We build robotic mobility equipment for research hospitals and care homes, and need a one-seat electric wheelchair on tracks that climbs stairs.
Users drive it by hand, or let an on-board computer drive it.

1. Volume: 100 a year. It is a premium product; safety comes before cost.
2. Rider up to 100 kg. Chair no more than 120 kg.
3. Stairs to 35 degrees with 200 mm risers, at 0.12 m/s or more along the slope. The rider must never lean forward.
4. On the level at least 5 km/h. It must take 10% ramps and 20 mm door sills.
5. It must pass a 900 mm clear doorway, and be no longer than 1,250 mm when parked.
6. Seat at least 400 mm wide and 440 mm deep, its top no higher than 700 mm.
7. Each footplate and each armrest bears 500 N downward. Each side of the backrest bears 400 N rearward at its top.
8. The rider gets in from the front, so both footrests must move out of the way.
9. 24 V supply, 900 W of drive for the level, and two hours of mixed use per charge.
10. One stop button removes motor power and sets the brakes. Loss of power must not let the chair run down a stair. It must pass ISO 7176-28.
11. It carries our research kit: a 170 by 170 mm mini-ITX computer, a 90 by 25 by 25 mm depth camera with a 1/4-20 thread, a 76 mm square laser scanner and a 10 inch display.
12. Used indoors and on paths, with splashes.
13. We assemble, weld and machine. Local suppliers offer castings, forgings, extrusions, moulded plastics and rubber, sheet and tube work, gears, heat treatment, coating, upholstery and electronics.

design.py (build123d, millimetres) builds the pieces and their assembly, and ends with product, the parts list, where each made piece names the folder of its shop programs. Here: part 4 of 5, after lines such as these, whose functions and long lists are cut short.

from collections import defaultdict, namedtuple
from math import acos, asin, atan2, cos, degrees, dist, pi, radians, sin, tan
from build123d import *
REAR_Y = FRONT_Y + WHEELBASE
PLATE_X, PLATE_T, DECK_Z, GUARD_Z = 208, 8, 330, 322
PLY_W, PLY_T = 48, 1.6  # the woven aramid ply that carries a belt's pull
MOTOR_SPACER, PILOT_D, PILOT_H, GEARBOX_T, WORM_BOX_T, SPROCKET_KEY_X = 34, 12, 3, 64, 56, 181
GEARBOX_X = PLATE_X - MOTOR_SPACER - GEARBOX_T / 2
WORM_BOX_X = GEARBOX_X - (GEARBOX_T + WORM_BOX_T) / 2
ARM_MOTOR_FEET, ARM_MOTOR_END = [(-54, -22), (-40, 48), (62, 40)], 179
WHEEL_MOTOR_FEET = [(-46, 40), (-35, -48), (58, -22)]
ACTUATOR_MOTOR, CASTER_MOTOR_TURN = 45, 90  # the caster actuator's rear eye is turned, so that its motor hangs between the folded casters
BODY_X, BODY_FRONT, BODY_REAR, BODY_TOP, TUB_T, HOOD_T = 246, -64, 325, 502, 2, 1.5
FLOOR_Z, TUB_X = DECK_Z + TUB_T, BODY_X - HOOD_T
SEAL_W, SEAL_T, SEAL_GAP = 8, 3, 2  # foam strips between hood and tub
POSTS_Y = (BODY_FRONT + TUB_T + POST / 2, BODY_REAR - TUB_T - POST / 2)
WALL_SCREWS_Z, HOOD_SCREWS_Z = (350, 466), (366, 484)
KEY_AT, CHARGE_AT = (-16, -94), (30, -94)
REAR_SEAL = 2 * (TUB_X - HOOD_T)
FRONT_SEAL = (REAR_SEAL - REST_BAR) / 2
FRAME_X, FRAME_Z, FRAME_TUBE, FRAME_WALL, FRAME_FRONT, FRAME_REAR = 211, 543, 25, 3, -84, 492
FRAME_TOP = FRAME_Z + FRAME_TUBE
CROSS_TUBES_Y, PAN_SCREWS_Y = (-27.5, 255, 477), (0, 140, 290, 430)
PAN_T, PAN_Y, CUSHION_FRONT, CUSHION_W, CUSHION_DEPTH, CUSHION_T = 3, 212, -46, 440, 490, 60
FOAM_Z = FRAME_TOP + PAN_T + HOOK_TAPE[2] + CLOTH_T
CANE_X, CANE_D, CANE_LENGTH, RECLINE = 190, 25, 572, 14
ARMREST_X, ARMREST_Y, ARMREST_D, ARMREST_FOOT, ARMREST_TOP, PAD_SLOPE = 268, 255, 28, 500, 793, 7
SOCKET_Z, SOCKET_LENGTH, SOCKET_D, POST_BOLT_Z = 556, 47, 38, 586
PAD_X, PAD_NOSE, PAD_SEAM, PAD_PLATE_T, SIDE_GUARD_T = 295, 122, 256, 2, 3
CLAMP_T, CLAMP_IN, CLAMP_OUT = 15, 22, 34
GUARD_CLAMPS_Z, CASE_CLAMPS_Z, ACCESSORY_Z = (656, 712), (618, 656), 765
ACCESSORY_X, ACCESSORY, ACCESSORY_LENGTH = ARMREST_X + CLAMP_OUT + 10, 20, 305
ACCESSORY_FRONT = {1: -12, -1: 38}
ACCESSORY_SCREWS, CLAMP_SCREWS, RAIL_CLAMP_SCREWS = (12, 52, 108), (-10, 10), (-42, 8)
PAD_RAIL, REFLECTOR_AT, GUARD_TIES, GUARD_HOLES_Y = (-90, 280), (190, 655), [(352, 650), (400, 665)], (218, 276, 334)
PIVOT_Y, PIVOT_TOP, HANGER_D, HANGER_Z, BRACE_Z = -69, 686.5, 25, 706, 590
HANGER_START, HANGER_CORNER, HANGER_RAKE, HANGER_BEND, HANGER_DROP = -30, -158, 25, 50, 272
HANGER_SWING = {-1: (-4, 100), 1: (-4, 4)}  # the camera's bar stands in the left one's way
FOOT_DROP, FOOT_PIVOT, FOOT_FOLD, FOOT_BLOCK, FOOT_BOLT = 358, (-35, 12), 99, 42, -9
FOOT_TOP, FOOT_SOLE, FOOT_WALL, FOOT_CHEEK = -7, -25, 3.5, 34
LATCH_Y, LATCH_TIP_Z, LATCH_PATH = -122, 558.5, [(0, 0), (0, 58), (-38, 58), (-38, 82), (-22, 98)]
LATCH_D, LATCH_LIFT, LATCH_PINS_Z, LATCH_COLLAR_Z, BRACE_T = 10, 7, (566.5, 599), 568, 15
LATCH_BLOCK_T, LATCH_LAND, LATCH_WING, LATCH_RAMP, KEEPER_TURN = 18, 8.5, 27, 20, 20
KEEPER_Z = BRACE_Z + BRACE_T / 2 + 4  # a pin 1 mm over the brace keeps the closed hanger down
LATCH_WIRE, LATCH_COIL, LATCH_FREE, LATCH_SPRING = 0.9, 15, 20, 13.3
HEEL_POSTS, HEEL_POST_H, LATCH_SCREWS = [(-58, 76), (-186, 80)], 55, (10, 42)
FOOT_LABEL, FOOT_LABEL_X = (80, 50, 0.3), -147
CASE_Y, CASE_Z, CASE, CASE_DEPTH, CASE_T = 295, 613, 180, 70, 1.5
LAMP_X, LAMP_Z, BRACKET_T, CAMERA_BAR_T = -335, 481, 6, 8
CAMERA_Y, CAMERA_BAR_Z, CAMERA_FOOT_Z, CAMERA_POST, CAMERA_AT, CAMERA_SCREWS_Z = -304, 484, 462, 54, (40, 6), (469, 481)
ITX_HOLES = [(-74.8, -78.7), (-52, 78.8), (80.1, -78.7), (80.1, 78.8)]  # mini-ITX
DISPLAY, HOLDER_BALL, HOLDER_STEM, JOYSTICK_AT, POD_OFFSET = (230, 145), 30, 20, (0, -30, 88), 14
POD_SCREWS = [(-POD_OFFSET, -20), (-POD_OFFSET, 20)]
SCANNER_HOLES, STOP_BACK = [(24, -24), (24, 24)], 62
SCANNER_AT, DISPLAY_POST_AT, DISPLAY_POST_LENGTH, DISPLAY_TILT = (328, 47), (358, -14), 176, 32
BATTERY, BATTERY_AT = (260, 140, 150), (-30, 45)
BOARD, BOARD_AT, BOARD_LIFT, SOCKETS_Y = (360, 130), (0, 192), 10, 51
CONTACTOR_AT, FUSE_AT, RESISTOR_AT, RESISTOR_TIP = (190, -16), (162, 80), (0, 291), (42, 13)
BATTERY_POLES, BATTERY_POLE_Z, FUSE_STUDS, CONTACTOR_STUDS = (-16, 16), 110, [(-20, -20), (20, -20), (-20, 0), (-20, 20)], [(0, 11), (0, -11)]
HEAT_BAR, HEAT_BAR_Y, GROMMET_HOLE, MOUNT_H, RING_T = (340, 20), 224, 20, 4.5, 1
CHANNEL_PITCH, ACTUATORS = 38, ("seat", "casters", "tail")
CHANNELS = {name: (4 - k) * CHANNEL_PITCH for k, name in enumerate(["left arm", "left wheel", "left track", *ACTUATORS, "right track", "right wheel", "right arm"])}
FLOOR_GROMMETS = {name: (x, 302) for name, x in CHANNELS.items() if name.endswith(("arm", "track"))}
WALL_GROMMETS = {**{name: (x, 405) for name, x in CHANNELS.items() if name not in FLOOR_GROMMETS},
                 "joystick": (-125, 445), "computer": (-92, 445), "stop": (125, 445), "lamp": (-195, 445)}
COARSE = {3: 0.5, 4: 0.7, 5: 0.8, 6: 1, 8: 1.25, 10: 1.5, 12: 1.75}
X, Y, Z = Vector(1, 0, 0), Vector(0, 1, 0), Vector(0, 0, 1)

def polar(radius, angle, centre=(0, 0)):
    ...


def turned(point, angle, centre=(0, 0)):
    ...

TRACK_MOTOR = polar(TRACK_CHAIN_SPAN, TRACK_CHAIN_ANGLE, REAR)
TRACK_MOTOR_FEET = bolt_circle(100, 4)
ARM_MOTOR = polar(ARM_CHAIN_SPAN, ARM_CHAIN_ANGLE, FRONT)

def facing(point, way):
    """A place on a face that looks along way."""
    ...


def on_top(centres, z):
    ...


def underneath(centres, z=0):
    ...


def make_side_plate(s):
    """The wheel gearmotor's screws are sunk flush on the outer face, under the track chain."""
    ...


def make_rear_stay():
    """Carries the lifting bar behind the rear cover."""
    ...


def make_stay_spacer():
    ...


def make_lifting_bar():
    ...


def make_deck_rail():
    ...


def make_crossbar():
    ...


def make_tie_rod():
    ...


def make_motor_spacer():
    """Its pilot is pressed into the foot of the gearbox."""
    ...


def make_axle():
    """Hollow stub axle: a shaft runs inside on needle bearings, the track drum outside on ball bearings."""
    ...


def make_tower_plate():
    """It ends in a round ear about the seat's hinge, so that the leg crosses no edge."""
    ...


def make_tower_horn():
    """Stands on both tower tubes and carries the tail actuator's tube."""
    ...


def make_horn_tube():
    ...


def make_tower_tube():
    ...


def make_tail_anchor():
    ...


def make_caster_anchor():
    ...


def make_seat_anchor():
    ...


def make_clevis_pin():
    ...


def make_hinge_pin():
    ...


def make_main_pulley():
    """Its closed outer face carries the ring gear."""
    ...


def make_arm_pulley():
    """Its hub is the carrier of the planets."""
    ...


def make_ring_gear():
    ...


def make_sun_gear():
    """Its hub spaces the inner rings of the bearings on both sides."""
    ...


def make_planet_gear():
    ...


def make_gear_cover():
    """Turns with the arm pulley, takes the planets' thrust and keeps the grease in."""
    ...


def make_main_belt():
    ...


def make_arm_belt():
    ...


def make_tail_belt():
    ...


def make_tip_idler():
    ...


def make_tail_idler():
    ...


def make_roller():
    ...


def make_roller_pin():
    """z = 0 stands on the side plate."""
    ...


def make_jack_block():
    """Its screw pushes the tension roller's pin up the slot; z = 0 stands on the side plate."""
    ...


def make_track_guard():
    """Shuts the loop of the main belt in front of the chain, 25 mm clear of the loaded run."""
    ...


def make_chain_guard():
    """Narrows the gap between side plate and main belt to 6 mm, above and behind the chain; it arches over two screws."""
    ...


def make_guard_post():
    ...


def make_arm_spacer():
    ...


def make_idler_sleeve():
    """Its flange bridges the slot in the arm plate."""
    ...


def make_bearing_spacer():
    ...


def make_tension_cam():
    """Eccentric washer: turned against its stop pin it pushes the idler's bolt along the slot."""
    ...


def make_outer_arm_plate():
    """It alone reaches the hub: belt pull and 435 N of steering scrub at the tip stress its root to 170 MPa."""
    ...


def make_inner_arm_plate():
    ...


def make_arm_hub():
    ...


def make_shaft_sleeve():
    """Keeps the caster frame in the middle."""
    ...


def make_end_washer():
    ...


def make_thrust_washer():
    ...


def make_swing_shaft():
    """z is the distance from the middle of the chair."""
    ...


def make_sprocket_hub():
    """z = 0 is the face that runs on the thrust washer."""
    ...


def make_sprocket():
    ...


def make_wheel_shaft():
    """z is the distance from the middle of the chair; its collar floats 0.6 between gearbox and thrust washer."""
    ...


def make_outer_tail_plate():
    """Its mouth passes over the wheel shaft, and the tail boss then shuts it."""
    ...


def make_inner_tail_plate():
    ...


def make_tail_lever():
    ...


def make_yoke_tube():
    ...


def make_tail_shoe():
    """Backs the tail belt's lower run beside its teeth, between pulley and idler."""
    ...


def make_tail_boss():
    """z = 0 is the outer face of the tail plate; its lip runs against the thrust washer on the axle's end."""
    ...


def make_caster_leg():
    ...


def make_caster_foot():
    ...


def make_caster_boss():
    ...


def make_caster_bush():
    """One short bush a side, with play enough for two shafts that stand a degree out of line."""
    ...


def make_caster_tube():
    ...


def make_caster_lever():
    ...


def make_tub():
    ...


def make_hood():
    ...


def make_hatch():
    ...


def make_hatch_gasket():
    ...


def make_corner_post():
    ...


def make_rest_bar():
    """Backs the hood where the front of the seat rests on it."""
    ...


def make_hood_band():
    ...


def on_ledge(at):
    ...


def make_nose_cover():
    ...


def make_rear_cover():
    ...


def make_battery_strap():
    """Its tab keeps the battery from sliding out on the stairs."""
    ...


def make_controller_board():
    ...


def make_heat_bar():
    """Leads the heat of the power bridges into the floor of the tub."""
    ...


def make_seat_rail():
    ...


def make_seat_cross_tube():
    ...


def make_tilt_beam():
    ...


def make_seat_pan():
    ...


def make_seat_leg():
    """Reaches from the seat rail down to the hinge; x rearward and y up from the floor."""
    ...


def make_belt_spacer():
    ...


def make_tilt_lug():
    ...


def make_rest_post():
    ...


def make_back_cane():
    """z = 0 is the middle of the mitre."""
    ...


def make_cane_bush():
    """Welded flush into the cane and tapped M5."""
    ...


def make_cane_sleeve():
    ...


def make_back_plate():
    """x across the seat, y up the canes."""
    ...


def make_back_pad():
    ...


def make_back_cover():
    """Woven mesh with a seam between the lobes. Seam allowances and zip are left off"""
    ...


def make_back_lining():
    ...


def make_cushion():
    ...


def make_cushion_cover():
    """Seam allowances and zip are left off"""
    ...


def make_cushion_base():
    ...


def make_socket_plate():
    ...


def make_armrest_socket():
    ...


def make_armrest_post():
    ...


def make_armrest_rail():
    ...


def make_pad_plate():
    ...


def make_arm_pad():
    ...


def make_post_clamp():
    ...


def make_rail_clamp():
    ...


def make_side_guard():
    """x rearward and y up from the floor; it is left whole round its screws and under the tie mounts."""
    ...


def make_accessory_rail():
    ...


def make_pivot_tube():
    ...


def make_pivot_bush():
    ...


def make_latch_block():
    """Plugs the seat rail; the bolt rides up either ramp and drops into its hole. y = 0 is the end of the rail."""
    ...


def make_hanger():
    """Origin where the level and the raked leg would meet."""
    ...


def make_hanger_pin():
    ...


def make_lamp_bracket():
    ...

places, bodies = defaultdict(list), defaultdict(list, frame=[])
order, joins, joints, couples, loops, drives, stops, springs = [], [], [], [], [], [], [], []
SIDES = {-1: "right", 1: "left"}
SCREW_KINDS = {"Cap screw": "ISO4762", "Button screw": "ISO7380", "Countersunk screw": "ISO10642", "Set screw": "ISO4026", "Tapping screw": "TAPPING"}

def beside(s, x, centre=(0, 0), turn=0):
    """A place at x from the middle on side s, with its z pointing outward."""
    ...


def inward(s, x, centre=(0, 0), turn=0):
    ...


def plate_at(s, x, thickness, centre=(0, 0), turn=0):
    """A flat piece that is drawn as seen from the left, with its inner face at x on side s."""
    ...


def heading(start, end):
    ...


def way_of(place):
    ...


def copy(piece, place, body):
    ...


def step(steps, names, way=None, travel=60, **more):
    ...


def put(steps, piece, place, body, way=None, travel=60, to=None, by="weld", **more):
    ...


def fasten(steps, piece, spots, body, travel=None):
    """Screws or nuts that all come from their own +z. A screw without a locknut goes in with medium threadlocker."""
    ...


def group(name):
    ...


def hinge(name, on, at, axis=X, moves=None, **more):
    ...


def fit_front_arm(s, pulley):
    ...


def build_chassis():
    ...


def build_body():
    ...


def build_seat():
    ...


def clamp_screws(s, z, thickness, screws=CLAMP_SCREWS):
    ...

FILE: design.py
def fit_armrest(s):
    steps, out = group(f"{SIDES[s]} armrest"), X * s
    top = Pos(s * ARMREST_X, ARMREST_Y, ARMREST_TOP) * Rot(-PAD_SLOPE, 0, 0)
    post = put(steps, "Armrest post", Pos(s * ARMREST_X, ARMREST_Y, ARMREST_FOOT), "seat")
    rail = put(steps, "Armrest rail", top * Pos(0, PAD_RAIL[0], 10) * Rot(-90, 0, 0), "seat", Z, to=post)
    nose = top * Pos(s * (PAD_X - ARMREST_X), -PAD_NOSE, 20) * Rot(0, 0, 90)
    plate = put(steps, "Pad plate", nose, "seat", Z, to=rail)
    for way, y in zip((-1, 1), PAD_RAIL):
        put(steps, "Armrest plug", spot := top * Pos(0, y, 10) * Rot(-90 * way, 0, 0), "seat", way_of(spot), 10, to=rail, by="press")
    put(steps, "Arm pad", nose * Pos(0, 0, PAD_PLATE_T), "seat", Z, to=plate, by="glue")
    for z in sorted({ACCESSORY_Z, *GUARD_CLAMPS_Z, *(CASE_CLAMPS_Z if s < 0 else ())}, reverse=True):
        collar = Pos(s * ARMREST_X, ARMREST_Y, z) * Rot(0, 90 - 90 * s, 0)
        put(steps, "Rail clamp" if z == ACCESSORY_Z else "Post clamp", collar, "seat", -Z, 300, to=post, by="clamp")
        fasten(steps, "Cap screw M5x20", [collar * facing((10, 25.5, 0), X)], "seat")
    guard = put(steps, "Side guard", plate_at(s, ARMREST_X - CLAMP_IN - SIDE_GUARD_T, SIDE_GUARD_T), "seat", -out)
    fasten(steps, "Button screw M5x10", [inward(s, ARMREST_X - CLAMP_IN - SIDE_GUARD_T, (ARMREST_Y, z)) for z in GUARD_CLAMPS_Z], "seat")
    put(steps, "Side reflector", beside(s, ARMREST_X - CLAMP_IN, REFLECTOR_AT), "seat", out, to=guard, by="glue")
    put(steps, "Accessory rail", Pos(s * ACCESSORY_X, ACCESSORY_FRONT[s], ACCESSORY_Z), "seat", out)
    fasten(steps, "Button screw M6x30", clamp_screws(s, ACCESSORY_Z, ACCESSORY, RAIL_CLAMP_SCREWS), "seat")
    step(order, [f"@{SIDES[s]} armrest"], Z, 150)
    fasten(order, "Button screw M6x50", [facing((s * ARMREST_X, ARMREST_Y - SOCKET_D / 2, POST_BOLT_Z), -Y)], "seat")
    fasten(order, "Locknut M6", [facing((s * ARMREST_X, ARMREST_Y + SOCKET_D / 2, POST_BOLT_Z), Y)], "seat", 20)

def fit_latch(steps, s, brace):
    """Its spring holds the bolt in the latch block with 5 N; 10 N lift it out."""
    x, rest, body = s * FRAME_X, f"{SIDES[s]} footrest", f"{SIDES[s]} latch"
    latch, under = Pos(x, LATCH_Y, LATCH_TIP_Z), BRACE_Z - BRACE_T / 2
    lever = put(steps, "Latch lever", latch, body, Z, 45, turn={"at": latch.position, "axis": Z, "angle": 90 * s})
    spring = put(steps, "Latch spring", Pos(x, LATCH_Y, under - LATCH_SPRING), rest, -Z, 30)
    collar = put(steps, "Latch collar", Pos(x, LATCH_Y, LATCH_COLLAR_Z), body, -Z, 30)
    pins = [put(steps, "Spring pin", facing((x - 8, LATCH_Y, z), X), body, X, 20, to=lever, by="press") for z in LATCH_PINS_Z]
    tip = Vector(0, *polar(1, heading(*LATCH_PATH[-2:])))
    put(steps, "Latch knob", latch * facing((0, *LATCH_PATH[-1]), tip), body, tip, 13, to=lever, by="glue")
    joints.append({"name": body, "type": "slide", "on": rest, "moves": body, "at": latch.position, "axis": Z, "range": [0, LATCH_LIFT]})
    stops.extend({"joint": body, "at": at, "between": [part, brace]} for at, part in ((0, pins[1]), (LATCH_LIFT, collar)))
    springs.append({"copy": spring, "from": [body, (x, LATCH_Y, under - LATCH_SPRING)], "to": [rest, (x, LATCH_Y, under)]})


def fit_footrest(s):
    side, x, out = SIDES[s], s * FRAME_X, X * s
    rest, flap, k = f"{side} footrest", f"{side} footplate", list(SIDES).index(s) + 1
    steps, corner = group(rest), Pos(x, HANGER_CORNER, HANGER_Z)
    leg = corner * Rot(-HANGER_RAKE, 0, 0)
    foot, down = leg * Pos(0, 0, -FOOT_DROP), -way_of(leg)
    hinge(rest, "seat", (x, PIVOT_Y, PIVOT_TOP), Z * s, range=HANGER_SWING[s], after={f"{side} latch": LATCH_LIFT},
          holds_by=[f"Latch lever-{k}", f"Latch block-{k}"])
    hanger = put(steps, "Hanger", corner, rest)
    put(steps, "Hanger pin", Pos(x, PIVOT_Y, HANGER_Z - 72), rest, -Z, 30, to=hanger)
    brace = put(steps, "Hanger brace", Pos(x, PIVOT_Y, BRACE_Z), rest, Y, 40, to=hanger)
    put(steps, "Tube plug", facing((x, HANGER_START, HANGER_Z), Y), rest, Y, 20, to=hanger, by="press")
    put(steps, "Leg sleeve", leg * Pos(0, 0, -HANGER_DROP), rest, down)
    rod = put(steps, "Leg rod", foot, rest, down, 120)
    fasten(steps, "Button screw M6x40", [leg * facing((s * 16, 0, 20 - HANGER_DROP), out)], rest)
    fasten(steps, "Locknut M6", [leg * facing((-s * 16, 0, 20 - HANGER_DROP), -out)], rest, 20)
    put(steps, "Leg boot", foot * Pos(0, 0, 26), rest, down, 120, to=rod, by="glue")
    knuckle = put(steps, "Foot block", foot * Rot(0, 0, 90 - 90 * s) * Rot(90, 0, 0), rest, down, 110)
    put(steps, "Block cap", foot * facing((s * 21, 0, FOOT_BOLT), out), rest, out, 20)
    fasten(steps, "Button screw M6x40", [foot * facing((s * 23, 0, FOOT_BOLT), out)], rest)
    for way in (-1, 1):
        seat = foot * facing((s * FOOT_PIVOT[0], way * FOOT_BLOCK / 2, FOOT_PIVOT[1]), Y * way)
        washer = put(steps, "Friction washer", seat, rest, way_of(seat), 20)
    plate = put(steps, f"{side.title()} footplate", foot, flap, -out)
    pivot = foot * facing((s * FOOT_PIVOT[0], -FOOT_CHEEK, FOOT_PIVOT[1]), -Y)
    fasten(steps, "Button screw M8x80", [pivot], rest)
    fasten(steps, "Locknut M8", [foot * facing((s * FOOT_PIVOT[0], FOOT_CHEEK - 0.12, FOOT_PIVOT[1]), Y)], rest, 15)
    hinge(flap, rest, pivot.position, -way_of(pivot) * s, range=[0, FOOT_FOLD], holds_by=[washer, plate])
    stops.append({"joint": flap, "at": 0, "between": [plate, knuckle]})
    put(steps, "Footplate label", foot * Pos(s * FOOT_LABEL_X, 0, FOOT_TOP), flap, way_of(foot), to=plate, by="glue")
    posts = [(s * u, v) for u, v in HEEL_POSTS]
    # The strap is wrapped round both posts and closed with hook tape
    put(steps, "Heel loop", foot * Pos(*posts[0], FOOT_TOP) * Rot(0, 0, heading(*posts)), flap, to=plate, by="sew", in_place="wound")
    fit_latch(steps, s, brace)
    step(order, [f"@{rest}"], Z, 70)
    keeper = Pos(x, PIVOT_Y, KEEPER_Z) * Rot(0, 0, -s * KEEPER_TURN) * facing((0, HANGER_D / 2, 0), -Y)
    put(order, "Keeper pin", keeper, "seat", way_of(keeper), 35, to=f"Pivot tube-{k}", by="press")


def fit_retrofit():
    rail_top = ACCESSORY_Z + ACCESSORY / 2
    step(order, [pod := copy("Joystick pod", POD, "seat"), stick := copy("Joystick", POD * Pos(JOYSTICK_AT), "joystick")], Z)
    fasten(order, "Button screw M5x30", [POD * place for place in underneath(POD_SCREWS, -ACCESSORY)], "seat")
    joints.append({"name": "joystick", "type": "ball", "on": "seat", "moves": "joystick", "at": (POD * Pos(JOYSTICK_AT)).position, "axis": Z,
                   "range": [-18, 18], "holds_by": [stick, pod]})  # its own spring centres the stick

    steps = group("computer")
    tray = put(steps, "Case tray", COMPUTER, "seat")
    for s in SIDES:
        nuts = fasten(steps, "Clinch nut M3", [COMPUTER * facing((x, s * (CASE / 2 - 2 * CASE_T), 30), -Y * s) for x in (-60, 60)], "seat", 10)
        joins.extend([nut, tray, "press"] for nut in nuts)
    fasten(steps, "Standoff", [COMPUTER * place for place in on_top(ITX_HOLES, CASE_T)], "seat", 50)
    fasten(steps, "Button screw M3x6", [COMPUTER * place for place in underneath(ITX_HOLES)], "seat")
    step(order, ["@computer"], -X)
    fasten(order, "Button screw M5x12", [spot for z in CASE_CLAMPS_Z for spot in clamp_screws(-1, z, CASE_T)], "seat")
    put(order, "Computer", COMPUTER * Pos(0, 0, CASE_T + BOARD_LIFT), "seat", -X)
    fasten(order, "Button screw M3x6", [COMPUTER * place for place in on_top(ITX_HOLES, CASE_T + BOARD_LIFT + 1.6)], "seat")
    steps, button = group("case cover"), COMPUTER * facing((CASE / 2, 70, 48), X)
    cover = put(steps, "Case cover", COMPUTER, "seat")
    put(steps, "Side baffle", COMPUTER * Pos(-20, -84, CASE_DEPTH), "seat", -X, to=cover)
    put(steps, "Front baffle", COMPUTER * Pos(CASE / 2, -80, 44) * Rot(0, 90, 0), "seat", -Y, to=cover)
    put(steps, "Socket hood", COMPUTER, "seat", Y, to=cover)
    put(steps, "Power button", button, "seat", -Y, 25)
    put(steps, "Power button nut", button * Pos(0, 0, -CASE_T - 3), "seat", Y, 25)
    step(order, ["@case cover"], -X)
    for s in SIDES:
        fasten(order, "Button screw M3x6", [COMPUTER * facing((x, s * CASE / 2, 30), Y * s) for x in (-60, 60)], "seat")

    steps, top = group("scanner and display"), rail_top + BRACKET_T
    put(steps, "Scanner plate", Pos(0, 0, rail_top), "seat")
    step(steps, [copy("Scanner", Pos(*SCANNER_AT, top), "seat"), copy("Scanner hood", Pos(*SCANNER_AT, top + 58), "seat")], Z)
    fasten(steps, "Button screw M5x16", underneath([turned(hole, 0, SCANNER_AT) for hole in SCANNER_HOLES], rail_top), "seat")
    put(steps, "Display post", Pos(*DISPLAY_POST_AT, top) * Plane.XZ.offset(-5).location, "seat", Z)
    fasten(steps, "Button screw M5x16", underneath([turned((u, 0), 0, DISPLAY_POST_AT) for u in (-6, 6)], rail_top), "seat")
    holder = put(steps, "Tablet holder", SCREEN, "seat", Z, 100)
    fasten(steps, "Button screw M6x20", [facing((DISPLAY_POST_AT[0], DISPLAY_POST_AT[1] - 5, top + DISPLAY_POST_LENGTH), -Y)], "seat")
    put(steps, "Display", SCREEN, "seat", X, 160, to=holder, by="clamp")
    step(order, ["@scanner and display"], X, 120)
    bolts = [(ACCESSORY_X, ACCESSORY_FRONT[1] + y) for y in ACCESSORY_SCREWS[::2]]
    fasten(order, "Button screw M5x35", on_top(bolts, top), "seat")
    fasten(order, "Locknut M5", underneath(bolts, rail_top - ACCESSORY), "seat", 15)

    steps = group("stop button")
    put(steps, "Stop plate", STOP * Pos(-STOP_BACK, 0, -BRACKET_T), "seat")
    step(steps, [box := copy("Stop box", STOP, "seat"), knob := copy("Stop button", STOP * Pos(0, 0, 44), "stop button")], X)
    fasten(steps, "Button screw M5x16", [STOP * place for place in underneath([(-20, 0), (20, 0)], -BRACKET_T)], "seat")
    step(order, ["@stop button"], X)
    fasten(order, "Button screw M5x16", clamp_screws(1, GUARD_CLAMPS_Z[0], BRACKET_T), "seat")
    joints.append({"name": "stop button", "type": "slide", "on": "seat", "moves": "stop button", "at": STOP.position, "axis": -X, "range": [0, 4], "holds_by": [knob, box]})

    steps, deck = group("camera"), CAMERA * Pos(-CAMERA_AT[0], -CAMERA_AT[1], -5)
    put(steps, "Camera bar", beside(1, BODY_X), "frame")
    put(steps, "Camera post", deck * Pos(0, 0, -CAMERA_POST), "frame", X)
    fasten(steps, "Button screw M5x16", [inward(1, BODY_X, (CAMERA_Y, z)) for z in CAMERA_SCREWS_Z], "frame")
    put(steps, "Camera plate", deck, "frame", Z)
    fasten(steps, "Countersunk screw M5x14", [deck * Pos(0, 0, 5)], "frame")
    step(steps, [copy("Camera", CAMERA, "frame"), copy("Camera glass", CAMERA * Pos(0, -11.5, 12.5) * Rot(90, 0, 0), "frame")], Z)
    fasten(steps, "Tripod screw", [CAMERA * facing((0, 0, -5), -Z)], "frame", 15)
    step(order, ["@camera"], Vector(1, -8, 0).normalized(), 80)
    for s in SIDES:
        for y in POSTS_Y:
            if s < 0 or y > 0:
                fasten(order, "Button screw M5x12", [beside(s, BODY_X, (y, z)) for z in HOOD_SCREWS_Z], "frame")
    fasten(order, "Button screw M5x20", [beside(1, BODY_X + CAMERA_BAR_T, (POSTS_Y[0], z)) for z in HOOD_SCREWS_Z], "frame")


BACK = Pos(0, CROSS_TUBES_Y[-1], FRAME_TOP) * Rot(-RECLINE, 0, 0)
BACK_FACE, CUSHION = BACK * Plane.XZ.offset(-CANE_D / 2).location, Pos(0, CUSHION_FRONT + CUSHION_DEPTH / 2, FOAM_Z)
POD = Pos(POD_OFFSET - ACCESSORY_X, ACCESSORY_FRONT[-1] + sum(ACCESSORY_SCREWS[:2]) / 2, ACCESSORY_Z + ACCESSORY / 2)
COMPUTER = beside(-1, ARMREST_X + CLAMP_OUT, (CASE_Y, CASE_Z), 180)
STOP = beside(1, ARMREST_X + CLAMP_OUT + BRACKET_T, (ARMREST_Y + STOP_BACK, GUARD_CLAMPS_Z[0]))
CAMERA = Pos(BODY_X + CAMERA_BAR_T + 8, CAMERA_Y, CAMERA_FOOT_Z + CAMERA_POST + 5) * Pos(*CAMERA_AT)
SCREEN = (Pos(DISPLAY_POST_AT[0], DISPLAY_POST_AT[1] + 5 + HOLDER_STEM, ACCESSORY_Z + ACCESSORY / 2 + BRACKET_T + DISPLAY_POST_LENGTH)
          * Rot(0, 0, 180) * Rot(90 - DISPLAY_TILT, 0, 0) * Pos(0, 0, HOLDER_BALL))
grommets = {}

large_pulleys = build_chassis()
build_body()
build_seat()
for hand in SIDES:
    fit_armrest(hand)
    fit_footrest(hand)
fit_retrofit()
for hand in SIDES:
    fit_front_arm(hand, large_pulleys[hand]["front"])


# ---------------------------------------------------------------- wiring
# Rails: +24V, battery through the 60 A breaker and the contactor to J1, 45 A: the nine bridges. A resistor precharges it, a diode clips its spikes.
#        Going down stairs gives back about 100 W; what the battery refuses, a chopper turns to heat in the dump resistor (J9, 7 A fuse) from 30 V on.
#        KEY, 24 V through the 7.5 A fuse and the key switch to J2, 4 A: joystick, lamp, the converters and BRAKES.
#        BRAKES, 24 V from KEY through a 3 A fuse and the stop button (J3), 2 A: the six brakes and the contactor's coil (J4).
#        +12V, 3 A from KEY: the computer, which feeds camera and scanner with 5 V over USB. +5V and +3V3, 0.5 A: logic and encoders.
# Motors: each has a pair of BTN8982 half bridges (55 A peak) and a fuse of its own, on J11 to J19.
# Brakes (0.3 A, a BSP75N each), encoders, limit switches and the actuators' potentiometers: screened cables to J21 to J29.
# Each kind of motor has plugs of its own series or size, and no lead of the left side is long enough for a socket of the right.
# The stop button itself breaks the brakes' supply and drops the contactor, so no motor that runs as a generator can keep a brake open.
# Joystick: CAN on J5. Computer: supply and serial line on J6; it drives its own fan. Lamp: J7.
# The charge socket lies behind the 10 A fuse; a charger's plug grounds J8 and blocks driving.
# All leads are finished and tested on the bench: their plugs pass the tub's 20 mm holes, and the split grommets go round them.

Lead = namedtuple("Lead", "amps fuse size second_pole")
MOTOR_LEADS = {"wheel": Lead(19, 30, "AWG12", 2), "track": Lead(13, 20, "AWG12", 2), "arm": Lead(7, 10, "AWG16", 2),
               "seat": Lead(4, 7, "AWG18", 2), "casters": Lead(4, 7, "AWG18", 3), "tail": Lead(4, 7, "AWG18", 4)}
harnesses = []


def signal_nets(name):
    tag = name.upper().replace(" ", "_")
    if name in ACTUATORS:
        return ["+3V3", f"{tag}_POT", "GND"]
    lines = ("SSI_CLOCK", "SSI_DATA", "LIMIT_UP", "LIMIT_DOWN") if name.endswith("arm") else ("ENC_A", "ENC_B")
    return [f"{tag}_BRAKE", "BRAKES", "+3V3", "GND", *(f"{tag}_{line}" for line in lines)]


def plug(reference):
    return {"board": "Controller board-1", "ref": reference}


def end(on, by, at, out, **more):
    return {"on": on, "by": by, "at": at, "out": out, **more}


def tie(on, at, along, **more):
    return {"tie": on, "at": at, "along": along, **more}


def through(name):
    grip = {"by": grommets[name], "after": grommets[name]}
    if name in FLOOR_GROMMETS:
        return {**grip, "at": (*FLOOR_GROMMETS[name], DECK_Z + TUB_T / 2), "along": Z}
    return {**grip, "at": (WALL_GROMMETS[name][0], BODY_REAR - TUB_T / 2, WALL_GROMMETS[name][1]), "along": Y}


def insert_after(name, steps):
    k = next(k for k, known in enumerate(order) if name in known.get("put", ()))
    order[k + 1:k + 1] = steps


def mount(on, body, at, way, along, bundle, after, *way_in):
    """Sticks a tie mount on a face that looks along way, and ties a bundle to it."""
    name = put(steps := [], "Tie mount", Plane(origin=at, x_dir=along, z_dir=way).location, body, to=on, by="glue", path=[way * 12, *way_in])
    insert_after(after, steps)
    return tie(name, Vector(at) + way * (MOUNT_H + bundle / 2), along, **({"after": name} if on != "Tub-1" else {}))


def stud(on, size, at, way, out):
    """A ring terminal under a locknut."""
    fasten(steps := [], f"Locknut M{size}", [facing(Vector(at) + way * RING_T, way)], "frame", 15)
    insert_after("@seat actuator", steps)
    return end(on, f"ring M{size}", at, out, row=way)


def harness(name, ends, runs, holds=None, after="@seat actuator", **content):
    harnesses.append({"name": name, "after": after, "ends": ends, "holds": holds or {}, "runs": runs, **content})


def cable(kind, diameter, start, finish, cores, pins=range(1, 9)):
    """The cores leave start from its pin 1 on, and reach these pins of finish."""
    colours = ("white", "brown", "green", "yellow", "grey", "pink", "blue", "red")
    return {"kind": kind, "d": diameter, "from": start, "to": finish,
            "cores": [[net, str(k + 1), str(pins[k]), colours[k], amps] for k, (net, amps) in enumerate(cores) if net]}


def wire_motor(name, outlet, length):
    k, tag, lead, nets = list(CHANNELS).index(name), name.upper().replace(" ", "_"), MOTOR_LEADS[name.split()[-1]], signal_nets(name)
    sense = cable(f"{len(nets)}x0.14 screened cable", {3: 4, 6: 5, 8: 5.4}[len(nets)], "signal", "motor", [(net, 0.3 if "BRAKE" in net else 0.03) for net in nets], range(3, 11))
    harness(f"{name.capitalize()} motor", {"power": plug(f"J{11 + k}"), "signal": plug(f"J{21 + k}"), "motor": outlet},
            [["power", 108, "grommet"], ["signal", 175, "grommet"], {"via": ["grommet", length, "motor"], "cover": "sleeve"}], {"grommet": through(name)},
            wires=[[f"{tag}_A", "power.1", "motor.1", f"{lead.size} silicone red", lead.amps],
                   [f"{tag}_B", f"power.{lead.second_pole}", "motor.2", f"{lead.size} silicone black", lead.amps]], cables=[sense])


def wire_motors():
    for k, (s, side) in enumerate(SIDES.items(), 1):
        wire_motor(f"{side} arm", end(f"{side.title()} arm gearmotor-1", "mould", (s * WORM_BOX_X, *turned((ARM_MOTOR_END, 22), 0, ARM_MOTOR)), Y), 195)
        wire_motor(f"{side} track", end(f"Track gearmotor-{k}", "mould", (s * 80, *turned((0, 54), 0, TRACK_MOTOR)), Z), 95)
        wire_motor(f"{side} wheel", end(f"Wheel gearmotor-{k}", "mould", (s * GEARBOX_X, REAR_Y - 4, 325), -Y), 195)
    back = places["Caster actuator"][0] * facing((*polar(ACTUATOR_MOTOR, CASTER_MOTOR_TURN), 18), -Z)
    wire_motor("casters", end("Caster actuator-1", "mould", back.position, way_of(back)), 215)
    for k, (name, length) in enumerate((("tail", 130), ("seat", 205))):
        place = places["Actuator"][k] * facing((ACTUATOR_MOTOR, -22, 100), -Y)
        wire_motor(name, end(f"Actuator-{k + 1}", "mould", place.position, way_of(place)), length)


def wire_supply():
    plus, minus = (stud("Battery-1", 6, (*turned((BATTERY[0] / 2 + 4, y), 0, BATTERY_AT), FLOOR_Z + BATTERY_POLE_Z), X, out) for y, out in zip(BATTERY_POLES, (-Y, Y)))
    feed, main, keyed, charge = (stud("Fuse box-1", 5, (*turned(at, 0, FUSE_AT), FLOOR_Z + 24), Z, out) for at, out in zip(FUSE_STUDS, (-Y, -Y, -X, -X)))
    line, load = (stud("Contactor-1", 5, (*turned(at, 0, CONTACTOR_AT), FLOOR_Z + 50), Z, out) for at, out in zip(CONTACTOR_STUDS, (Y, Vector(*polar(1, 20)))))
    red, key, socket = "AWG8 silicone red", on_ledge(KEY_AT) * Pos(0, 0, -22), on_ledge(CHARGE_AT) * Pos(0, 0, -22)
    harness("Battery lead", {"battery": plus, "fuse": feed}, [["battery", 135, "fuse"]], wires=[["BATTERY", "battery.1", "fuse.1", red, 45]])
    harness("Fused lead", {"fuse": main, "contactor": line}, [["fuse", 55, "contactor"]], wires=[["FUSED", "fuse.1", "contactor.1", red, 43]])
    harness("Main leads", {"board": plug("J1"), "contactor": load, "battery": minus},
            [["board", 220, (226, 130, 365), (230, 30, 378), "contactor"], ["board", 240, (228, 158, 385), (190, 135, 425), (125, 115, 440), "battery"]],
            wires=[["+24V", "contactor.1", "board.2", red, 43], ["GND", "battery.1", "board.1", "AWG8 silicone black", 45]])
    harness("Key and charge", {"key fuse": keyed, "charge fuse": charge, "board": plug("J2"), "inhibit": plug("J8"),
                               "key": end("Key switch-1", "solder", key.position, -Z, row=X, pitch=6, after="Key switch nut-1"),
                               "socket": end("Charge socket-1", "solder", socket.position, -Z, row=X, pitch=6, after="Charge socket nut-1"),
                               "battery": end("Battery-1", "lead", (CHARGE_AT[0], BATTERY_AT[1] - BATTERY[1] / 2 - 2, FLOOR_Z + 33), -Y)},
            [["key", 150, (0, -62, 360), "front"], ["socket", 105, (42, -62, 362), "front"], ["socket", 85, "battery"], ["front", 85, (116, -30, 340), "side"],
             ["side", 75, "key fuse"], ["side", 100, "charge fuse"], ["side", 140, (118, 110, 340), "board"], ["side", 135, (122, 112, 338), "inhibit"]],
            {"front": mount("Tub-1", "frame", (90, -44, FLOOR_Z), Z, X, 5.6, "Controller board-1", (0, 40, 200)),
             "side": mount("Tub-1", "frame", (116, 20, FLOOR_Z), Z, Y, 5.6, "Controller board-1")},
            wires=[["KEY_FEED", "key fuse.1", "key.1", "AWG18 silicone red", 4], ["KEY", "key.2", "board.1", "AWG18 silicone orange", 4],
                   ["CHARGE", "charge fuse.1", "socket.1", "AWG16 silicone red", 8], ["GND", "battery.1", "socket.2", "AWG16 silicone black", 8],
                   ["INHIBIT", "socket.3", "inhibit.1", "AWG24 silicone blue", 0.01]])
    harness("Coil", {"board": plug("J4"), "coil": end("Contactor-1", "lead", (*polar(20, 135, CONTACTOR_AT), FLOOR_Z + 15), Vector(*polar(1, 135)), row=Z, pitch=2)},
            [{"via": ["board", 205, (108, 118, 375), (112, 50, 372), "coil"], "cover": "twisted"}],
            wires=[["COIL", "board.1", "coil.1", "AWG22 black", 0.2], ["BRAKES", "board.2", "coil.2", "AWG22 red", 0.2]])
    tips = {side: end("Dump resistor-1", "solder", (RESISTOR_AT[0] + s * RESISTOR_TIP[0], RESISTOR_AT[1], FLOOR_Z + RESISTOR_TIP[1]), X * s) for s, side in SIDES.items()}
    harness("Dump resistor", {"board": plug("J9"), **tips}, [["board", 170, (57, 200, 372), (57, 265, 362), "left"], ["board", 285, (0, 170, 372), (-57, 200, 368), (-57, 265, 362), "right"]],
            wires=[["DUMP", "board.1", "right.1", "AWG18 silicone black", 4.4], ["DUMP_FEED", "board.2", "left.1", "AWG18 silicone red", 4.4]])


def wire_seat():
    guard, rail_top, rear_tube = ARMREST_X - CLAMP_IN, ACCESSORY_Z + ACCESSORY / 2, CROSS_TUBES_Y[-1]
    data, pair, seated = "4x0.25 screened robot cable", "2x0.34 robot cable", {"after": "@camera"}

    def socket(kind, z):
        """The carrier's own sockets: barrel jack, HDMI, USB-A, micro USB and the serial header."""
        return end("Computer-1", kind, (COMPUTER * Pos(-87, z - CASE_Z, 24)).position, Y, row=Z, **seated)

    harness("Lamp", {"board": plug("J7"), "lamp": end("Lamp-1", "mould", (LAMP_X, BODY_REAR, LAMP_Z), Y)}, [["board", 210, "grommet", 190, "lamp"]],
            {"grommet": through("lamp")}, cables=[cable(pair, 5.6, "board", "lamp", [("LAMP", 0.2), ("AUX", 0.2)])])
    harness("Joystick", {"board": plug("J5"), "pod": end("Joystick pod-1", "M8 4", (POD * Pos(0, 42, 24)).position, Y, **seated)},
            [["board", 240, "grommet", 300, (-125, 440, 475), "beam", 250, (-262, 440, 540), (-256, 365, 580), "guard", 290, (-290, 352, 745), "rail", 61, "pod"]],
            {"grommet": through("joystick"), "beam": tie("Tilt beam-1", (-175, rear_tube - 6, FRAME_Z - 3), X, **seated),
             "guard": mount("Side guard-1", "seat", (-guard, *GUARD_TIES[0]), -X, Z, 5.6, "@right armrest"),
             "rail": tie("Accessory rail-1", (-ACCESSORY_X, 194, rail_top + 3), Y, **seated)},
            cables=[cable(data, 5.6, "board", "pod", [("AUX", 0.1), ("GND", 0.1), ("CAN_H", 0.05), ("CAN_L", 0.05)], (1, 3, 2, 4))])  # M8 to CiA 303-1
    harness("Stop", {"board": plug("J3"), "box": end("Stop box-1", "mould", (STOP * Pos(0, 32, 22)).position, Z, **seated)},
            [["board", 245, "grommet", 300, (125, 440, 475), "beam", 250, (262, 440, 540), (256, 365, 580), "guard", 162, (285, 335, 722), "box"]],
            {"grommet": through("stop"), "beam": tie("Tilt beam-1", (175, rear_tube - 6, FRAME_Z - 3), X, **seated),
             "guard": mount("Side guard-2", "seat", (guard, *GUARD_TIES[0]), X, Z, 5.6, "@left armrest")},
            cables=[cable(pair, 5.6, "board", "box", [("BRAKES", 2), (None, 0), ("STOP_FEED", 2)])])
    harness("Computer", {"board": plug("J6"), "supply": socket("barrel", 550), "serial": socket("Dupont 6", 570)},
            [{"via": ["board", 235, "grommet", 305, (-95, 450, 475), "tube"], "cover": "braid"}, ["tube", 225, "supply"], ["tube", 245, "serial"]],
            {"grommet": through("computer"), "tube": tie("Tilt beam-1", (-145, rear_tube + 4, FRAME_Z - 4.5), X, **seated)},
            cables=[cable(pair, 5, "board", "supply", [("GND", 2.3), ("PC_12V", 2.3)], (2, 1)),  # the barrel's centre, pin 1, is plus
                    cable("2x0.14 robot cable", 4, "board", "serial", [(None, 0), (None, 0), ("PC_TX", 0.01), ("PC_RX", 0.01)], (None, None, 4, 5))])

    hood = [((232, -30), Y), ((120, 130), Y), ((40, 305), X)]
    harness("Camera", {"camera": end("Camera-1", "USB-C", (CAMERA * Pos(-34, 12.5, 12.5)).position, Y, row=X), "computer": socket("USB-A", 595)},
            [["camera", 252, (262, -210, 562), (252, -125, 535), "hood 1", 212, "hood 2", 220, "hood 3", 245, "tube", 150, (-215, 285, 532), "rail", 260, (-280, 478, 572), "computer"]],
            {"rail": mount("Seat rail-1", "seat", (-FRAME_X - FRAME_TUBE / 2, 350, FRAME_Z + FRAME_TUBE / 2), -X, Y, 4.5, "@seat") | seated,
             "tube": mount("Seat cross tube-2", "seat", (-165, CROSS_TUBES_Y[1], FRAME_Z), -Z, X, 4.5, "@seat", -X * 200) | seated,
             **{f"hood {k}": mount("Hood-1", "frame", (*at, BODY_TOP), Z, along, 4.5, "@hood") | seated for k, (at, along) in enumerate(hood, 1)}},
            "@camera", cables=[{"kind": "black USB flex cable", "d": 4.5, "from": "camera", "to": "computer", "amps": 0.7}])
    harness("Display and scanner", {"display": end("Display-1", "HDMI", (SCREEN * Pos(-DISPLAY[0] / 2, 0, 6)).position, X, row=SCREEN.y_axis.direction),
                                    "scanner": end("Scanner-1", "micro USB", (*turned((8, 38), 0, SCANNER_AT), rail_top + 20), Y, row=X),
                                    "video": socket("HDMI", 645), "data": socket("micro USB", 620)},
            [["display", 345, (545, 20, 957), (570, 5, 912), (516, -5, 872), "post", 308, (280, 25, 795), (290, 110, 758), "rail"], ["scanner", 112, (332, 145, 772), "rail"],
             {"via": ["rail", 293, (290, 360, 745), "guard", 180, (235, 435, 590), "left", 162, "middle", 162, "right"], "cover": "spiral"},
             ["right", 220, "video"], ["right", 210, "data"]],
            {"post": {"by": "tape", "on": "Display post-1", "at": (*turned((9.5, 7.2), 0, DISPLAY_POST_AT), rail_top + 70), "along": X},
             "rail": tie("Accessory rail-2", (ACCESSORY_X + 4, 194, rail_top - ACCESSORY - 4.5), Y),
             "guard": mount("Side guard-2", "seat", (guard, *GUARD_TIES[1]), X, Z, 8.5, "@left armrest") | seated,
             **{side: tie("Tilt beam-1", (s * 160, rear_tube - 17, FRAME_TOP + 5), X) for s, side in {**SIDES, 0: "middle"}.items()}},
            "@camera", cables=[{"kind": "black slim HDMI cable", "d": 4, "from": "display", "to": "video", "amps": 0.05},
                               {"kind": "black USB cable", "d": 4, "from": "scanner", "to": "data", "amps": 0.5}])


wire_motors()
wire_supply()
wire_seat()


# ---------------------------------------------------------------- materials and bought units

ALU, ALU_SHEET, STEEL, STAINLESS, POM = "aluminium 6061-T6", "aluminium 5052-H32", "mild steel S235", "stainless steel 304", "acetal (POM)"
BLACK, CHARCOAL, BRIGHT = "#1e2024 paint", "#2c2f36 paint", "stainless steel"
MADE = {
    (ALU, BLACK): ["Left side plate", "Right side plate", "Deck rail", "Tie rod", "Lifting bar", "Rear stay", "Stay spacer", "Motor spacer", "Main pulley", "Guard post", "Outer arm plate",
                   "Inner arm plate", "Tail boss", "Jack block", "Corner post", "Rest bar", "Seat pan", "Belt spacer", "Post clamp", "Rail clamp", "Accessory rail", "Leg sleeve",
                   "Lamp bracket", "Camera bar", "Camera post", "Camera plate", "Scanner plate", "Display post", "Stop plate"],
    (ALU, "aluminium"): ["Arm pulley", "Roller pin", "Arm spacer", "Heat bar", "Pivot bush", "Latch block"],
    ("aluminium 7075-T6", BLACK): ["Arm hub", "Leg rod"],
    ("aluminium 7075-T6", "aluminium"): ["Axle", "Sprocket hub"],
    (ALU_SHEET, CHARCOAL): ["Tub", "Hood", "Hatch", "Hood band", "Battery strap", "Back plate", "Case tray", "Track guard"],
    (ALU_SHEET, "#c4c5c0 paint"): ["Case cover", "Side baffle", "Front baffle", "Socket hood"],
    (STEEL, BLACK): ["Tail anchor", "Caster anchor", "Seat anchor", "Caster leg", "Caster foot", "Caster boss", "Caster lever",
                     "Tilt lug", "Rest post", "Socket plate", "Armrest socket", "Cane bush", "Hanger brace"],
    ("structural steel S355", BLACK): ["Tower plate", "Tower tube", "Tower horn", "Horn tube", "Yoke tube", "Outer tail plate", "Inner tail plate", "Tail lever", "Caster tube", "Seat rail",
                                       "Seat cross tube", "Tilt beam", "Seat leg", "Back cane", "Armrest post", "Armrest rail", "Pad plate", "Pivot tube", "Hanger",
                                       "Hanger pin", "Latch lever"],
    ("steel C45", "blackened steel"): ["Sprocket", "Ring gear"],
    ("case-hardening steel 16MnCr5", "steel"): ["Sun gear", "Planet gear"],
    ("alloy steel 42CrMo4", "steel"): ["Swing shaft", "Wheel shaft"],
    (STAINLESS, BRIGHT): ["Crossbar", "Tension cam", "End washer", "Shaft sleeve", "Latch spring"],
    ("stainless steel 303", BRIGHT): ["Clevis pin", "Hinge pin", "Idler sleeve", "Bearing spacer", "Latch collar"],
    ("phosphor bronze", "bronze"): ["Thrust washer"],
    (POM, "#6e4a44 plastic"): ["Tip idler"],
    (POM, "#1c1c1e plastic"): ["Tail idler", "Roller", "Chain guard", "Gear cover", "Tail shoe", "Caster bush"],
    ("ABS", "#232428 plastic"): ["Leg boot"],
    ("rubber NR", "#7d7f7e rubber"): ["Main belt", "Arm belt", "Tail belt"],
    ("rubber EPDM", "black rubber"): ["Hatch gasket"],
    ("ABS", "#15171c paint"): ["Nose cover"],
    ("PA6-GF30", "#33353a plastic"): ["Left footplate", "Right footplate"],
    (ALU, "#33353a paint"): ["Foot block", "Block cap"],
    ("ASA", "#e4e4e0 plastic"): ["Rear cover"],
    (ALU, "#727782 paint"): ["Side guard"],
    ("foam", "#31323f plastic"): ["Back pad", "Cane sleeve"],
    ("foam", "#35353b plastic"): ["Cushion", "Arm pad"],
    ("fabric", "#31323f fabric"): ["Back cover", "Back lining"],
    ("fabric", "#35353b fabric"): ["Cushion cover", "Cushion base"],
}


def thread(size, start, end, male=False, pitch=None):
    return {"male": male, "d": size, "pitch": pitch or COARSE[size], "from": start, "to": end}


def tapped(size, centres, z0, z1, male=False):
    return [thread(size, (x, y, z0), (x, y, z1), male) for x, y in centres]


def unit(name, finish, grams, material="steel", **more):
    return {"bought": name, "finish": finish, "material": material, "grams": grams, **more}


WHEEL_DRIVE = "wheelchair worm gear motor 24 V 450 W 32:1 with brake, encoder and freewheel lever"
TRACK_DRIVE = "planetary gear motor 24 V 300 W 100:1 with brake and encoder"
ARM_DRIVE = "worm and planetary gear motor 24 V 150 W 700:1 with brake, SSI absolute encoder and limit switches"
ACTUATOR = "self-locking linear actuator 24 V 4 kN (5 kN peak) 8 mm/s, 125 stroke, with potentiometer and adjustable end switches"
CASTER, WHEEL = "swivel castor 110 x 28 with top plate, 100 kg", "wheelchair drive wheel 12 1/2 x 1.75 (47-203) with steel hub and solid tyre"
JOYSTICK, STOP_BUTTON = "wheelchair joystick module 24 V with display, CAN", "latching emergency stop switch 24 V 6 A in its box"
KEY_SWITCH, CHARGE_SOCKET, POWER_BUTTON = "key switch 19 mm 24 V 10 A", "XLR charge socket 24 V 10 A with cap", "push button switch 12 mm"
DEPTH_CAMERA, SCANNER, LAMP = "RealSense D435 depth camera 5 V 3.5 W", "USB laser scanner 5 V 2.5 W", "LED headlamp 24 V 5 W"
LAP_BELT, PLASTIC = "wheelchair lap belt 38 with buckle and bolt-on anchors", "#202124 plastic"
FOOT_THREAD = GEARBOX_T / 2 - PILOT_H
BOUGHT = {
    "Wheel gearmotor": unit(WHEEL_DRIVE, BLACK, 5200, threads=tapped(8, WHEEL_MOTOR_FEET, -FOOT_THREAD, FOOT_THREAD)),
    "Wheel gearmotor hub": unit(WHEEL_DRIVE, "steel", 300),
    "Track gearmotor": unit(TRACK_DRIVE, BLACK, 4200, threads=tapped(8, TRACK_MOTOR_FEET, 0, -14)),
    "Track gearmotor shaft": unit(TRACK_DRIVE, "steel", 250),
    **{f"{side.title()} arm gearmotor": unit(ARM_DRIVE, BLACK, 3500, threads=tapped(8, ARM_MOTOR_FEET, -FOOT_THREAD, FOOT_THREAD)) for side in SIDES.values()},
    "Arm gearmotor shaft": unit(ARM_DRIVE, "steel", 200),
    "Actuator": unit(ACTUATOR, BLACK, 1150, "aluminium"),
    "Caster actuator": unit(ACTUATOR, BLACK, 1150, "aluminium"),
    "Actuator rod": unit(ACTUATOR, BRIGHT, 200, "stainless steel"),
    "Track chain": unit("roller chain ISO 08B, 50 links", "blackened steel", 440),
    "Arm chain": unit("roller chain ISO 08B, 42 links", "blackened steel", 370),
    "Pinion": unit("sprocket ISO 08B, 16 teeth, bore 25 with keyway, faced to 22.5", "blackened steel", 330, threads=[thread(6, (-25, 0, 13.5), (-12.5, 0, 13.5))]),
    "Wheel": unit(WHEEL, "#55585c paint", 900, "aluminium"),
    "Tyre": unit(WHEEL, "#74777a rubber", 1100, "rubber"),
    "Hub cap": unit("wheel hub cap 60", PLASTIC, 15, "PP"),
    "Caster plate": unit(CASTER, BLACK, 170),
    "Caster fork": unit(CASTER, BLACK, 230),
    "Caster wheel": unit(CASTER, "#141416 plastic", 90, "PA6"),
    "Caster tyre": unit(CASTER, "#45474a rubber", 130, "TPU"),
    "Drum bearing outer ring": unit("sealed ball bearing 6909-2RS 45x68x12", "steel", 85),
    "Drum bearing inner ring": unit("sealed ball bearing 6909-2RS 45x68x12", "steel", 45),
    "Idler bearing outer ring": {"bought": "BEARING 6201"},
    "Idler bearing inner ring": {"bought": "BEARING 6201"},
    "Needle bearing": unit("sealed needle bearing HK2520-2RS 25x32x20", "steel", 33),
    "Planet bush": unit("wrapped PTFE-lined bush 10x12x10", "bronze", 3, "bronze"),
    "Planet pin": unit("hardened and ground bearing pin 10x30, f7", "steel", 18),
    **{f"{kind} ply": unit(f"endless woven aramid belt ply {PLY_W} x {PLY_T} x {length}", "#8d8f8a fabric", grams, "fabric")
       for kind, length, grams in (("Main", 1400, 120), ("Arm", 1205, 105), ("Tail", 950, 80))},
    "Tail bush": unit("wrapped PTFE-lined bush 45x50x15", "bronze", 42, "bronze"),
    "Hinge bush": unit("flanged PTFE-lined bush 12x14x8", "bronze", 5, "bronze"),
    "Circlip": unit("circlip DIN 471 45x1.75", "blackened steel", 8, "spring steel", flexible=True),
    "Pin clip": {"bought": "DIN6799 8"},
    "Hinge clip": {"bought": "DIN6799 9"},
    "Key 8x7": unit("parallel key DIN 6885 A 8x7x25", "steel", 10),
    "Key 6x6": unit("parallel key DIN 6885 A 6x6x25", "steel", 7),
    "Key 5x5": unit("parallel key DIN 6885 B 5x5x12", "steel", 2),
    "Keeper pin": unit("spring pin ISO 8752 6x32", BRIGHT, 4, "stainless steel"),
    "Thumb screw": unit("knurled thumb screw DIN 464 M5x10", BRIGHT, 16, "stainless steel", threads=[thread(5, (0, 0, 0), (0, 0, -10), True)]),
    "Cam pin": {"bought": "ISO2338 6x8"},
    "Drive pin": {"bought": "ISO2338 6x12"},
    "Hub pin": {"bought": "ISO2338 8x20"},
    "Spring pin": unit("spring pin ISO 8752 3x16", BRIGHT, 1, "stainless steel"),
    "Roller clip": {"bought": "DIN6799 12"},
    "Washer M10": {"bought": "ISO7089 M10", "finish": BRIGHT},
    "Friction washer": unit("rubber friction washer 8.4 x 18 x 2", "black rubber", 1, "rubber"),
    "Clinch nut M3": {"bought": "CLINCH M3"},
    "Clinch nut M5": {"bought": "CLINCH M5"},
    "Standoff": unit("hexagon spacer M3 x 10", "brass", 2, "brass", threads=tapped(3, [(0, 0)], 0, BOARD_LIFT)),
    **{f"{kind} idler bolt": unit(f"button head screw M12x{length}", BRIGHT, length, "stainless steel", threads=[thread(12, (0, 0, 36 - length), (0, 0, -length), True)])
       for kind, length in (("Arm", 95), ("Tail", 90))},
    "Tripod screw": unit("camera screw 1/4-20 x 7/16", BRIGHT, 4, "stainless steel", threads=[thread(6.35, (0, 0, 0), (0, 0, -11), True, 1.27)]),
    "Hub reflector": unit("self-adhesive amber reflector 60", "#e8902a plastic", 15, "acrylic"),
    "Side reflector": unit("self-adhesive amber reflector 90 x 32", "#f07f1a plastic", 12, "acrylic"),
    "Buffer": unit("rubber tube foot 40 x 20", "black rubber", 12, "rubber"),
    "Tube plug": unit("ribbed tube plug 25 x 2", PLASTIC, 4, "LDPE"),  # the barbs of all plugs and of the hub cap are left off
    "Caster tube plug": unit("ribbed tube plug 25 x 2.5", PLASTIC, 4, "LDPE"),
    "Post plug": unit("ribbed tube plug 40 x 20", PLASTIC, 3, "LDPE"),
    "Rail plug": unit("ribbed tube plug 25 x 25", PLASTIC, 3, "LDPE"),
    "Armrest plug": unit("ribbed tube plug 30 x 20", PLASTIC, 3, "LDPE"),
    "Yoke plug": unit("ribbed tube plug 35 x 35", PLASTIC, 5, "LDPE"),
    "Leg plug": unit("ribbed tube plug 60 x 50", PLASTIC, 12, "LDPE"),
    "Latch knob": unit("ball knob 24, plain bore 10", "#4a4d55 plastic", 8, "PA6"),
    "Hook tape": unit("hook and loop tape 25 x 300", "black fabric", 5, "fabric"),
    "Piping": unit("upholstery piping 4 mm", "#35353b fabric", 15, "fabric"),
    "Heel loop": unit("webbing heel loop 25", "black fabric", 12, "fabric"),
    "Footplate label": unit("self-adhesive warning label 80 x 50, do not stand on the footplate", "#e8b81e plastic", 1, "PC"),
    "Lap belt": unit(LAP_BELT, "black fabric", 50, "fabric"),
    "Belt buckle": unit(LAP_BELT, PLASTIC, 90),
    "Belt anchor": unit(LAP_BELT, BLACK, 35),
    **{f"{where} seal": unit(f"self-adhesive EPDM foam strip {SEAL_W} x {SEAL_T}, {length:g} long", "black rubber", 1, "foam")
       for where, length in (("Front", FRONT_SEAL), ("Rear", REAR_SEAL), ("Side", BODY_REAR - BODY_FRONT))},
    "Battery pad": unit("self-adhesive EPDM foam strip 240 x 20 x 6", "black rubber", 5, "foam"),
    "Battery": unit("lithium battery pack 24 V 40 Ah with BMS protection and thermistor", "#2a3f66 plastic", 9000, "ABS", threads=[
        thread(6, *((BATTERY[0] / 2 + x, y, BATTERY_POLE_Z) for x in (4, 16)), True) for y in BATTERY_POLES]),
    "Contactor": unit("DC contactor 100 A, coil 24 V 5 W", PLASTIC, 200, "PBT-GF30", threads=tapped(5, CONTACTOR_STUDS, 50, 60, True)),
    "Fuse box": unit("fuse box 32 V with 60 A isolating breaker, 7.5 A and 10 A fuses", PLASTIC, 150, "PBT-GF30", threads=tapped(5, FUSE_STUDS, 24, 34, True)),
    "Dump resistor": unit("aluminium-housed braking resistor 6.8 ohm 100 W", "aluminium", 115, "aluminium"),
    "Tie mount": unit("self-adhesive cable tie mount 19 x 19", PLASTIC, 1, "PA6"),
    "Thermal pad": unit("insulating thermal pad 340 x 20 x 2.5", "#8fa0b0 rubber", 45, "silicone"),
    "Motor grommet": unit("split rubber cable grommet 20, for 10 mm", "black rubber", 3, "rubber"),
    "Cable grommet": unit("split rubber cable grommet 20, for 6 mm", "black rubber", 3, "rubber"),
    "Key switch": unit(KEY_SWITCH, "chrome", 45, "zinc", threads=[thread(19, (0, 0, 0), (0, 0, -22), True, 1)]),
    "Key switch nut": unit("panel nut M19x1", "steel", 4, threads=[thread(19, (0, 0, 0), (0, 0, 3), False, 1)]),
    "Charge socket": unit(CHARGE_SOCKET, PLASTIC, 25, "PA6", threads=[thread(24, (0, 0, 0), (0, 0, -22), True, 1)]),
    "Charge socket nut": unit("panel nut M24x1", "steel", 5, threads=[thread(24, (0, 0, 0), (0, 0, 3), False, 1)]),
    "Power button": unit(POWER_BUTTON, BRIGHT, 10, "stainless steel", threads=[thread(12, (0, 0, 0), (0, 0, -16), True, 0.75)]),
    "Power button nut": unit("panel nut M12x0.75", "steel", 3, threads=[thread(12, (0, 0, 0), (0, 0, 3), False, 0.75)]),
    "Computer": unit("Jetson TX2 computer on mini-ITX carrier with fan, 12 V 15 W", "#1f4a32 plastic", 480, "FR4"),
    "Joystick pod": unit(JOYSTICK, "#2e3036 plastic", 480, "ABS", threads=tapped(5, POD_SCREWS, 0, 12)),
    "Joystick": unit(JOYSTICK, "#2a2b31 plastic", 30, "PA6"),
    "Stop box": unit(STOP_BUTTON, "#e0b81e plastic", 110, "PC", threads=tapped(5, [(-20, 0), (20, 0)], 0, 12)),
    "Stop button": unit(STOP_BUTTON, "#c0281e plastic", 20, "PC"),
    "Lamp": unit(LAMP, BLACK, 140, "aluminium", threads=tapped(5, [(-15, 0), (15, 0)], 0, 12)),
    "Lamp bezel": unit(LAMP, "chrome", 40, "aluminium"),
    "Camera": unit(DEPTH_CAMERA, "aluminium", 68, "aluminium", threads=[thread(6.35, (0, 0, 0), (0, 0, 8), False, 1.27)]),
    "Camera glass": unit(DEPTH_CAMERA, "#16181d plastic", 4, "PC"),
    "Scanner": unit(SCANNER, "#cfd0cc paint", 300, "aluminium", threads=tapped(5, SCANNER_HOLES, 0, 12)),
    "Scanner hood": unit(SCANNER, "#eeb03c plastic", 90, "PC"),
    "Display": unit("10 inch HDMI display with its own battery, 5 V 6 W", "#30333b plastic", 420, "ABS"),
    "Tablet holder": unit("sprung tablet clip with ball head", "#2a2c33 plastic", 130, "PA6", threads=[thread(
        6, *((0, *polar(reach, DISPLAY_TILT - 90, (0, -HOLDER_BALL))) for reach in (HOLDER_STEM, HOLDER_STEM - 13)))]),
}
for piece_name in places:
    kind, _, size = piece_name.rpartition(" ")
    if kind in SCREW_KINDS or kind == "Locknut":
        BOUGHT[piece_name] = {"bought": f"{SCREW_KINDS.get(kind, 'ISO7040')} {size}", "finish": BRIGHT}


def copies(piece, shape):
    return [place * shape for place in places[piece]]


if __name__ == "__main__":
    assembly = Compound(children=[
        *copies("Tower plate", make_tower_plate()),  # Tower plate
        *copies("Tower tube", make_tower_tube()),  # Tower tube
        *copies("Tower horn", make_tower_horn()),  # Tower horn
        *copies("Horn tube", make_horn_tube()),  # Horn tube
        *copies("Tail anchor", make_tail_anchor()),  # Tail anchor
        *copies("Caster anchor", make_caster_anchor()),  # Caster anchor
        *copies("Seat anchor", make_seat_anchor()),  # Seat anchor
        *copies("Caster tube", make_caster_tube()),  # Caster tube
        *copies("Caster lever", make_caster_lever()),  # Caster lever
        *copies("Caster leg", make_caster_leg()),  # Caster leg
        *copies("Caster boss", make_caster_boss()),  # Caster boss
        *copies("Caster bush", make_caster_bush()),  # Caster bush
        *copies("Caster foot", make_caster_foot()),  # Caster foot

        *copies("Swing shaft", make_swing_shaft()),  # Swing shaft
        *copies("Sprocket hub", make_sprocket_hub()),  # Sprocket hub
        *copies("Sprocket", make_sprocket()),  # Sprocket
        *copies("Shaft sleeve", make_shaft_sleeve()),  # Shaft sleeve
        *copies("Right side plate", make_side_plate(-1)),  # Right side plate
        *copies("Left side plate", make_side_plate(1)),  # Left side plate
        *copies("Deck rail", make_deck_rail()),  # Deck rail
        *copies("Axle", make_axle()),  # Axle
        *copies("Thrust washer", make_thrust_washer()),  # Thrust washer
        *copies("Wheel shaft", make_wheel_shaft()),  # Wheel shaft
        *copies("Motor spacer", make_motor_spacer()),  # Motor spacer
        *copies("Chain guard", make_chain_guard()),  # Chain guard
        *copies("Tie rod", make_tie_rod()),  # Tie rod
        *copies("Crossbar", make_crossbar()),  # Crossbar
        *copies("Main pulley", make_main_pulley()),  # Main pulley
        *copies("Arm pulley", make_arm_pulley()),  # Arm pulley
        *copies("Ring gear", make_ring_gear()),  # Ring gear
        *copies("Sun gear", make_sun_gear()),  # Sun gear
        *copies("Planet gear", make_planet_gear()),  # Planet gear
        *copies("Gear cover", make_gear_cover()),  # Gear cover
        *copies("Jack block", make_jack_block()),  # Jack block
        *copies("Main belt", make_main_belt()),  # Main belt
        *copies("Roller pin", make_roller_pin()),  # Roller pin
        *copies("Roller", make_roller()),  # Roller
        *copies("Guard post", make_guard_post()),  # Guard post
        *copies("Track guard", make_track_guard()),  # Track guard
        *copies("Tip idler", make_tip_idler()),  # Tip idler
        *copies("Bearing spacer", make_bearing_spacer()),  # Bearing spacer
        *copies("Outer arm plate", make_outer_arm_plate()),  # Outer arm plate
        *copies("Arm hub", make_arm_hub()),  # Arm hub
        *copies("Arm spacer", make_arm_spacer()),  # Arm spacer
        *copies("Inner arm plate", make_inner_arm_plate()),  # Inner arm plate
        *copies("Idler sleeve", make_idler_sleeve()),  # Idler sleeve
        *copies("Tension cam", make_tension_cam()),  # Tension cam
        *copies("End washer", make_end_washer()),  # End washer
        *copies("Arm belt", make_arm_belt()),  # Arm belt
        *copies("Yoke tube", make_yoke_tube()),  # Yoke tube
        *copies("Tail lever", make_tail_lever()),  # Tail lever
        *copies("Inner tail plate", make_inner_tail_plate()),  # Inner tail plate
        *copies("Outer tail plate", make_outer_tail_plate()),  # Outer tail plate
        *copies("Tail boss", make_tail_boss()),  # Tail boss
        *copies("Tail shoe", make_tail_shoe()),  # Tail shoe
        *copies("Tail idler", make_tail_idler()),  # Tail idler
        *copies("Tail belt", make_tail_belt()),  # Tail belt
        *copies("Clevis pin", make_clevis_pin()),  # Clevis pin
        *copies("Nose cover", make_nose_cover()),  # Nose cover
        *copies("Tub", make_tub()),  # Tub
        *copies("Rest bar", make_rest_bar()),  # Rest bar
        *copies("Lamp bracket", make_lamp_bracket()),  # Lamp bracket
        *copies("Corner post", make_corner_post()),  # Corner post
        *copies("Heat bar", make_heat_bar()),  # Heat bar
        *copies("Controller board", make_controller_board()),  # Controller board
        *copies("Battery strap", make_battery_strap()),  # Battery strap
        *copies("Rear cover", make_rear_cover()),  # Rear cover
        *copies("Stay spacer", make_stay_spacer()),  # Stay spacer
        *copies("Rear stay", make_rear_stay()),  # Rear stay
        *copies("Lifting bar", make_lifting_bar()),  # Lifting bar
        *copies("Hood", make_hood()),  # Hood
        *copies("Hatch", make_hatch()),  # Hatch
        *copies("Hatch gasket", make_hatch_gasket()),  # Hatch gasket
        *copies("Hood band", make_hood_band()),  # Hood band
        *copies("Seat rail", make_seat_rail()),  # Seat rail
        *copies("Seat cross tube", make_seat_cross_tube()),  # Seat cross tube
        *copies("Tilt beam", make_tilt_beam()),  # Tilt beam
        *copies("Tilt lug", make_tilt_lug()),  # Tilt lug
        *copies("Rest post", make_rest_post()),  # Rest post
        *copies("Seat leg", make_seat_leg()),  # Seat leg
        *copies("Socket plate", make_socket_plate()),  # Socket plate
        *copies("Armrest socket", make_armrest_socket()),  # Armrest socket
        *copies("Pivot tube", make_pivot_tube()),  # Pivot tube
        *copies("Back cane", make_back_cane()),  # Back cane
        *copies("Cane bush", make_cane_bush()),  # Cane bush
        *copies("Seat pan", make_seat_pan()),  # Seat pan
        *copies("Pivot bush", make_pivot_bush()),  # Pivot bush
        *copies("Latch block", make_latch_block()),  # Latch block
        *copies("Cane sleeve", make_cane_sleeve()),  # Cane sleeve
        *copies("Back plate", make_back_plate()),  # Back plate
        *copies("Cushion", make_cushion()),  # Cushion
        *copies("Cushion cover", make_cushion_cover()),  # Cushion cover
        *copies("Cushion base", make_cushion_base()),  # Cushion base
        *copies("Back cover", make_back_cover()),  # Back cover
        *copies("Back lining", make_back_lining()),  # Back lining
        *copies("Belt spacer", make_belt_spacer()),  # Belt spacer
        *copies("Back pad", make_back_pad()),  # Back pad
        *copies("Hinge pin", make_hinge_pin()),  # Hinge pin
        *copies("Armrest post", make_armrest_post()),  # Armrest post
        *copies("Armrest rail", make_armrest_rail()),  # Armrest rail
        *copies("Pad plate", make_pad_plate()),  # Pad plate
        *copies("Arm pad", make_arm_pad()),  # Arm pad
        *copies("Rail clamp", make_rail_clamp()),  # Rail clamp
        *copies("Post clamp", make_post_clamp()),  # Post clamp
        *copies("Side guard", make_side_guard()),  # Side guard
        *copies("Accessory rail", make_accessory_rail()),  # Accessory rail
        *copies("Hanger", make_hanger()),  # Hanger
        *copies("Hanger pin", make_hanger_pin()),  # Hanger pin
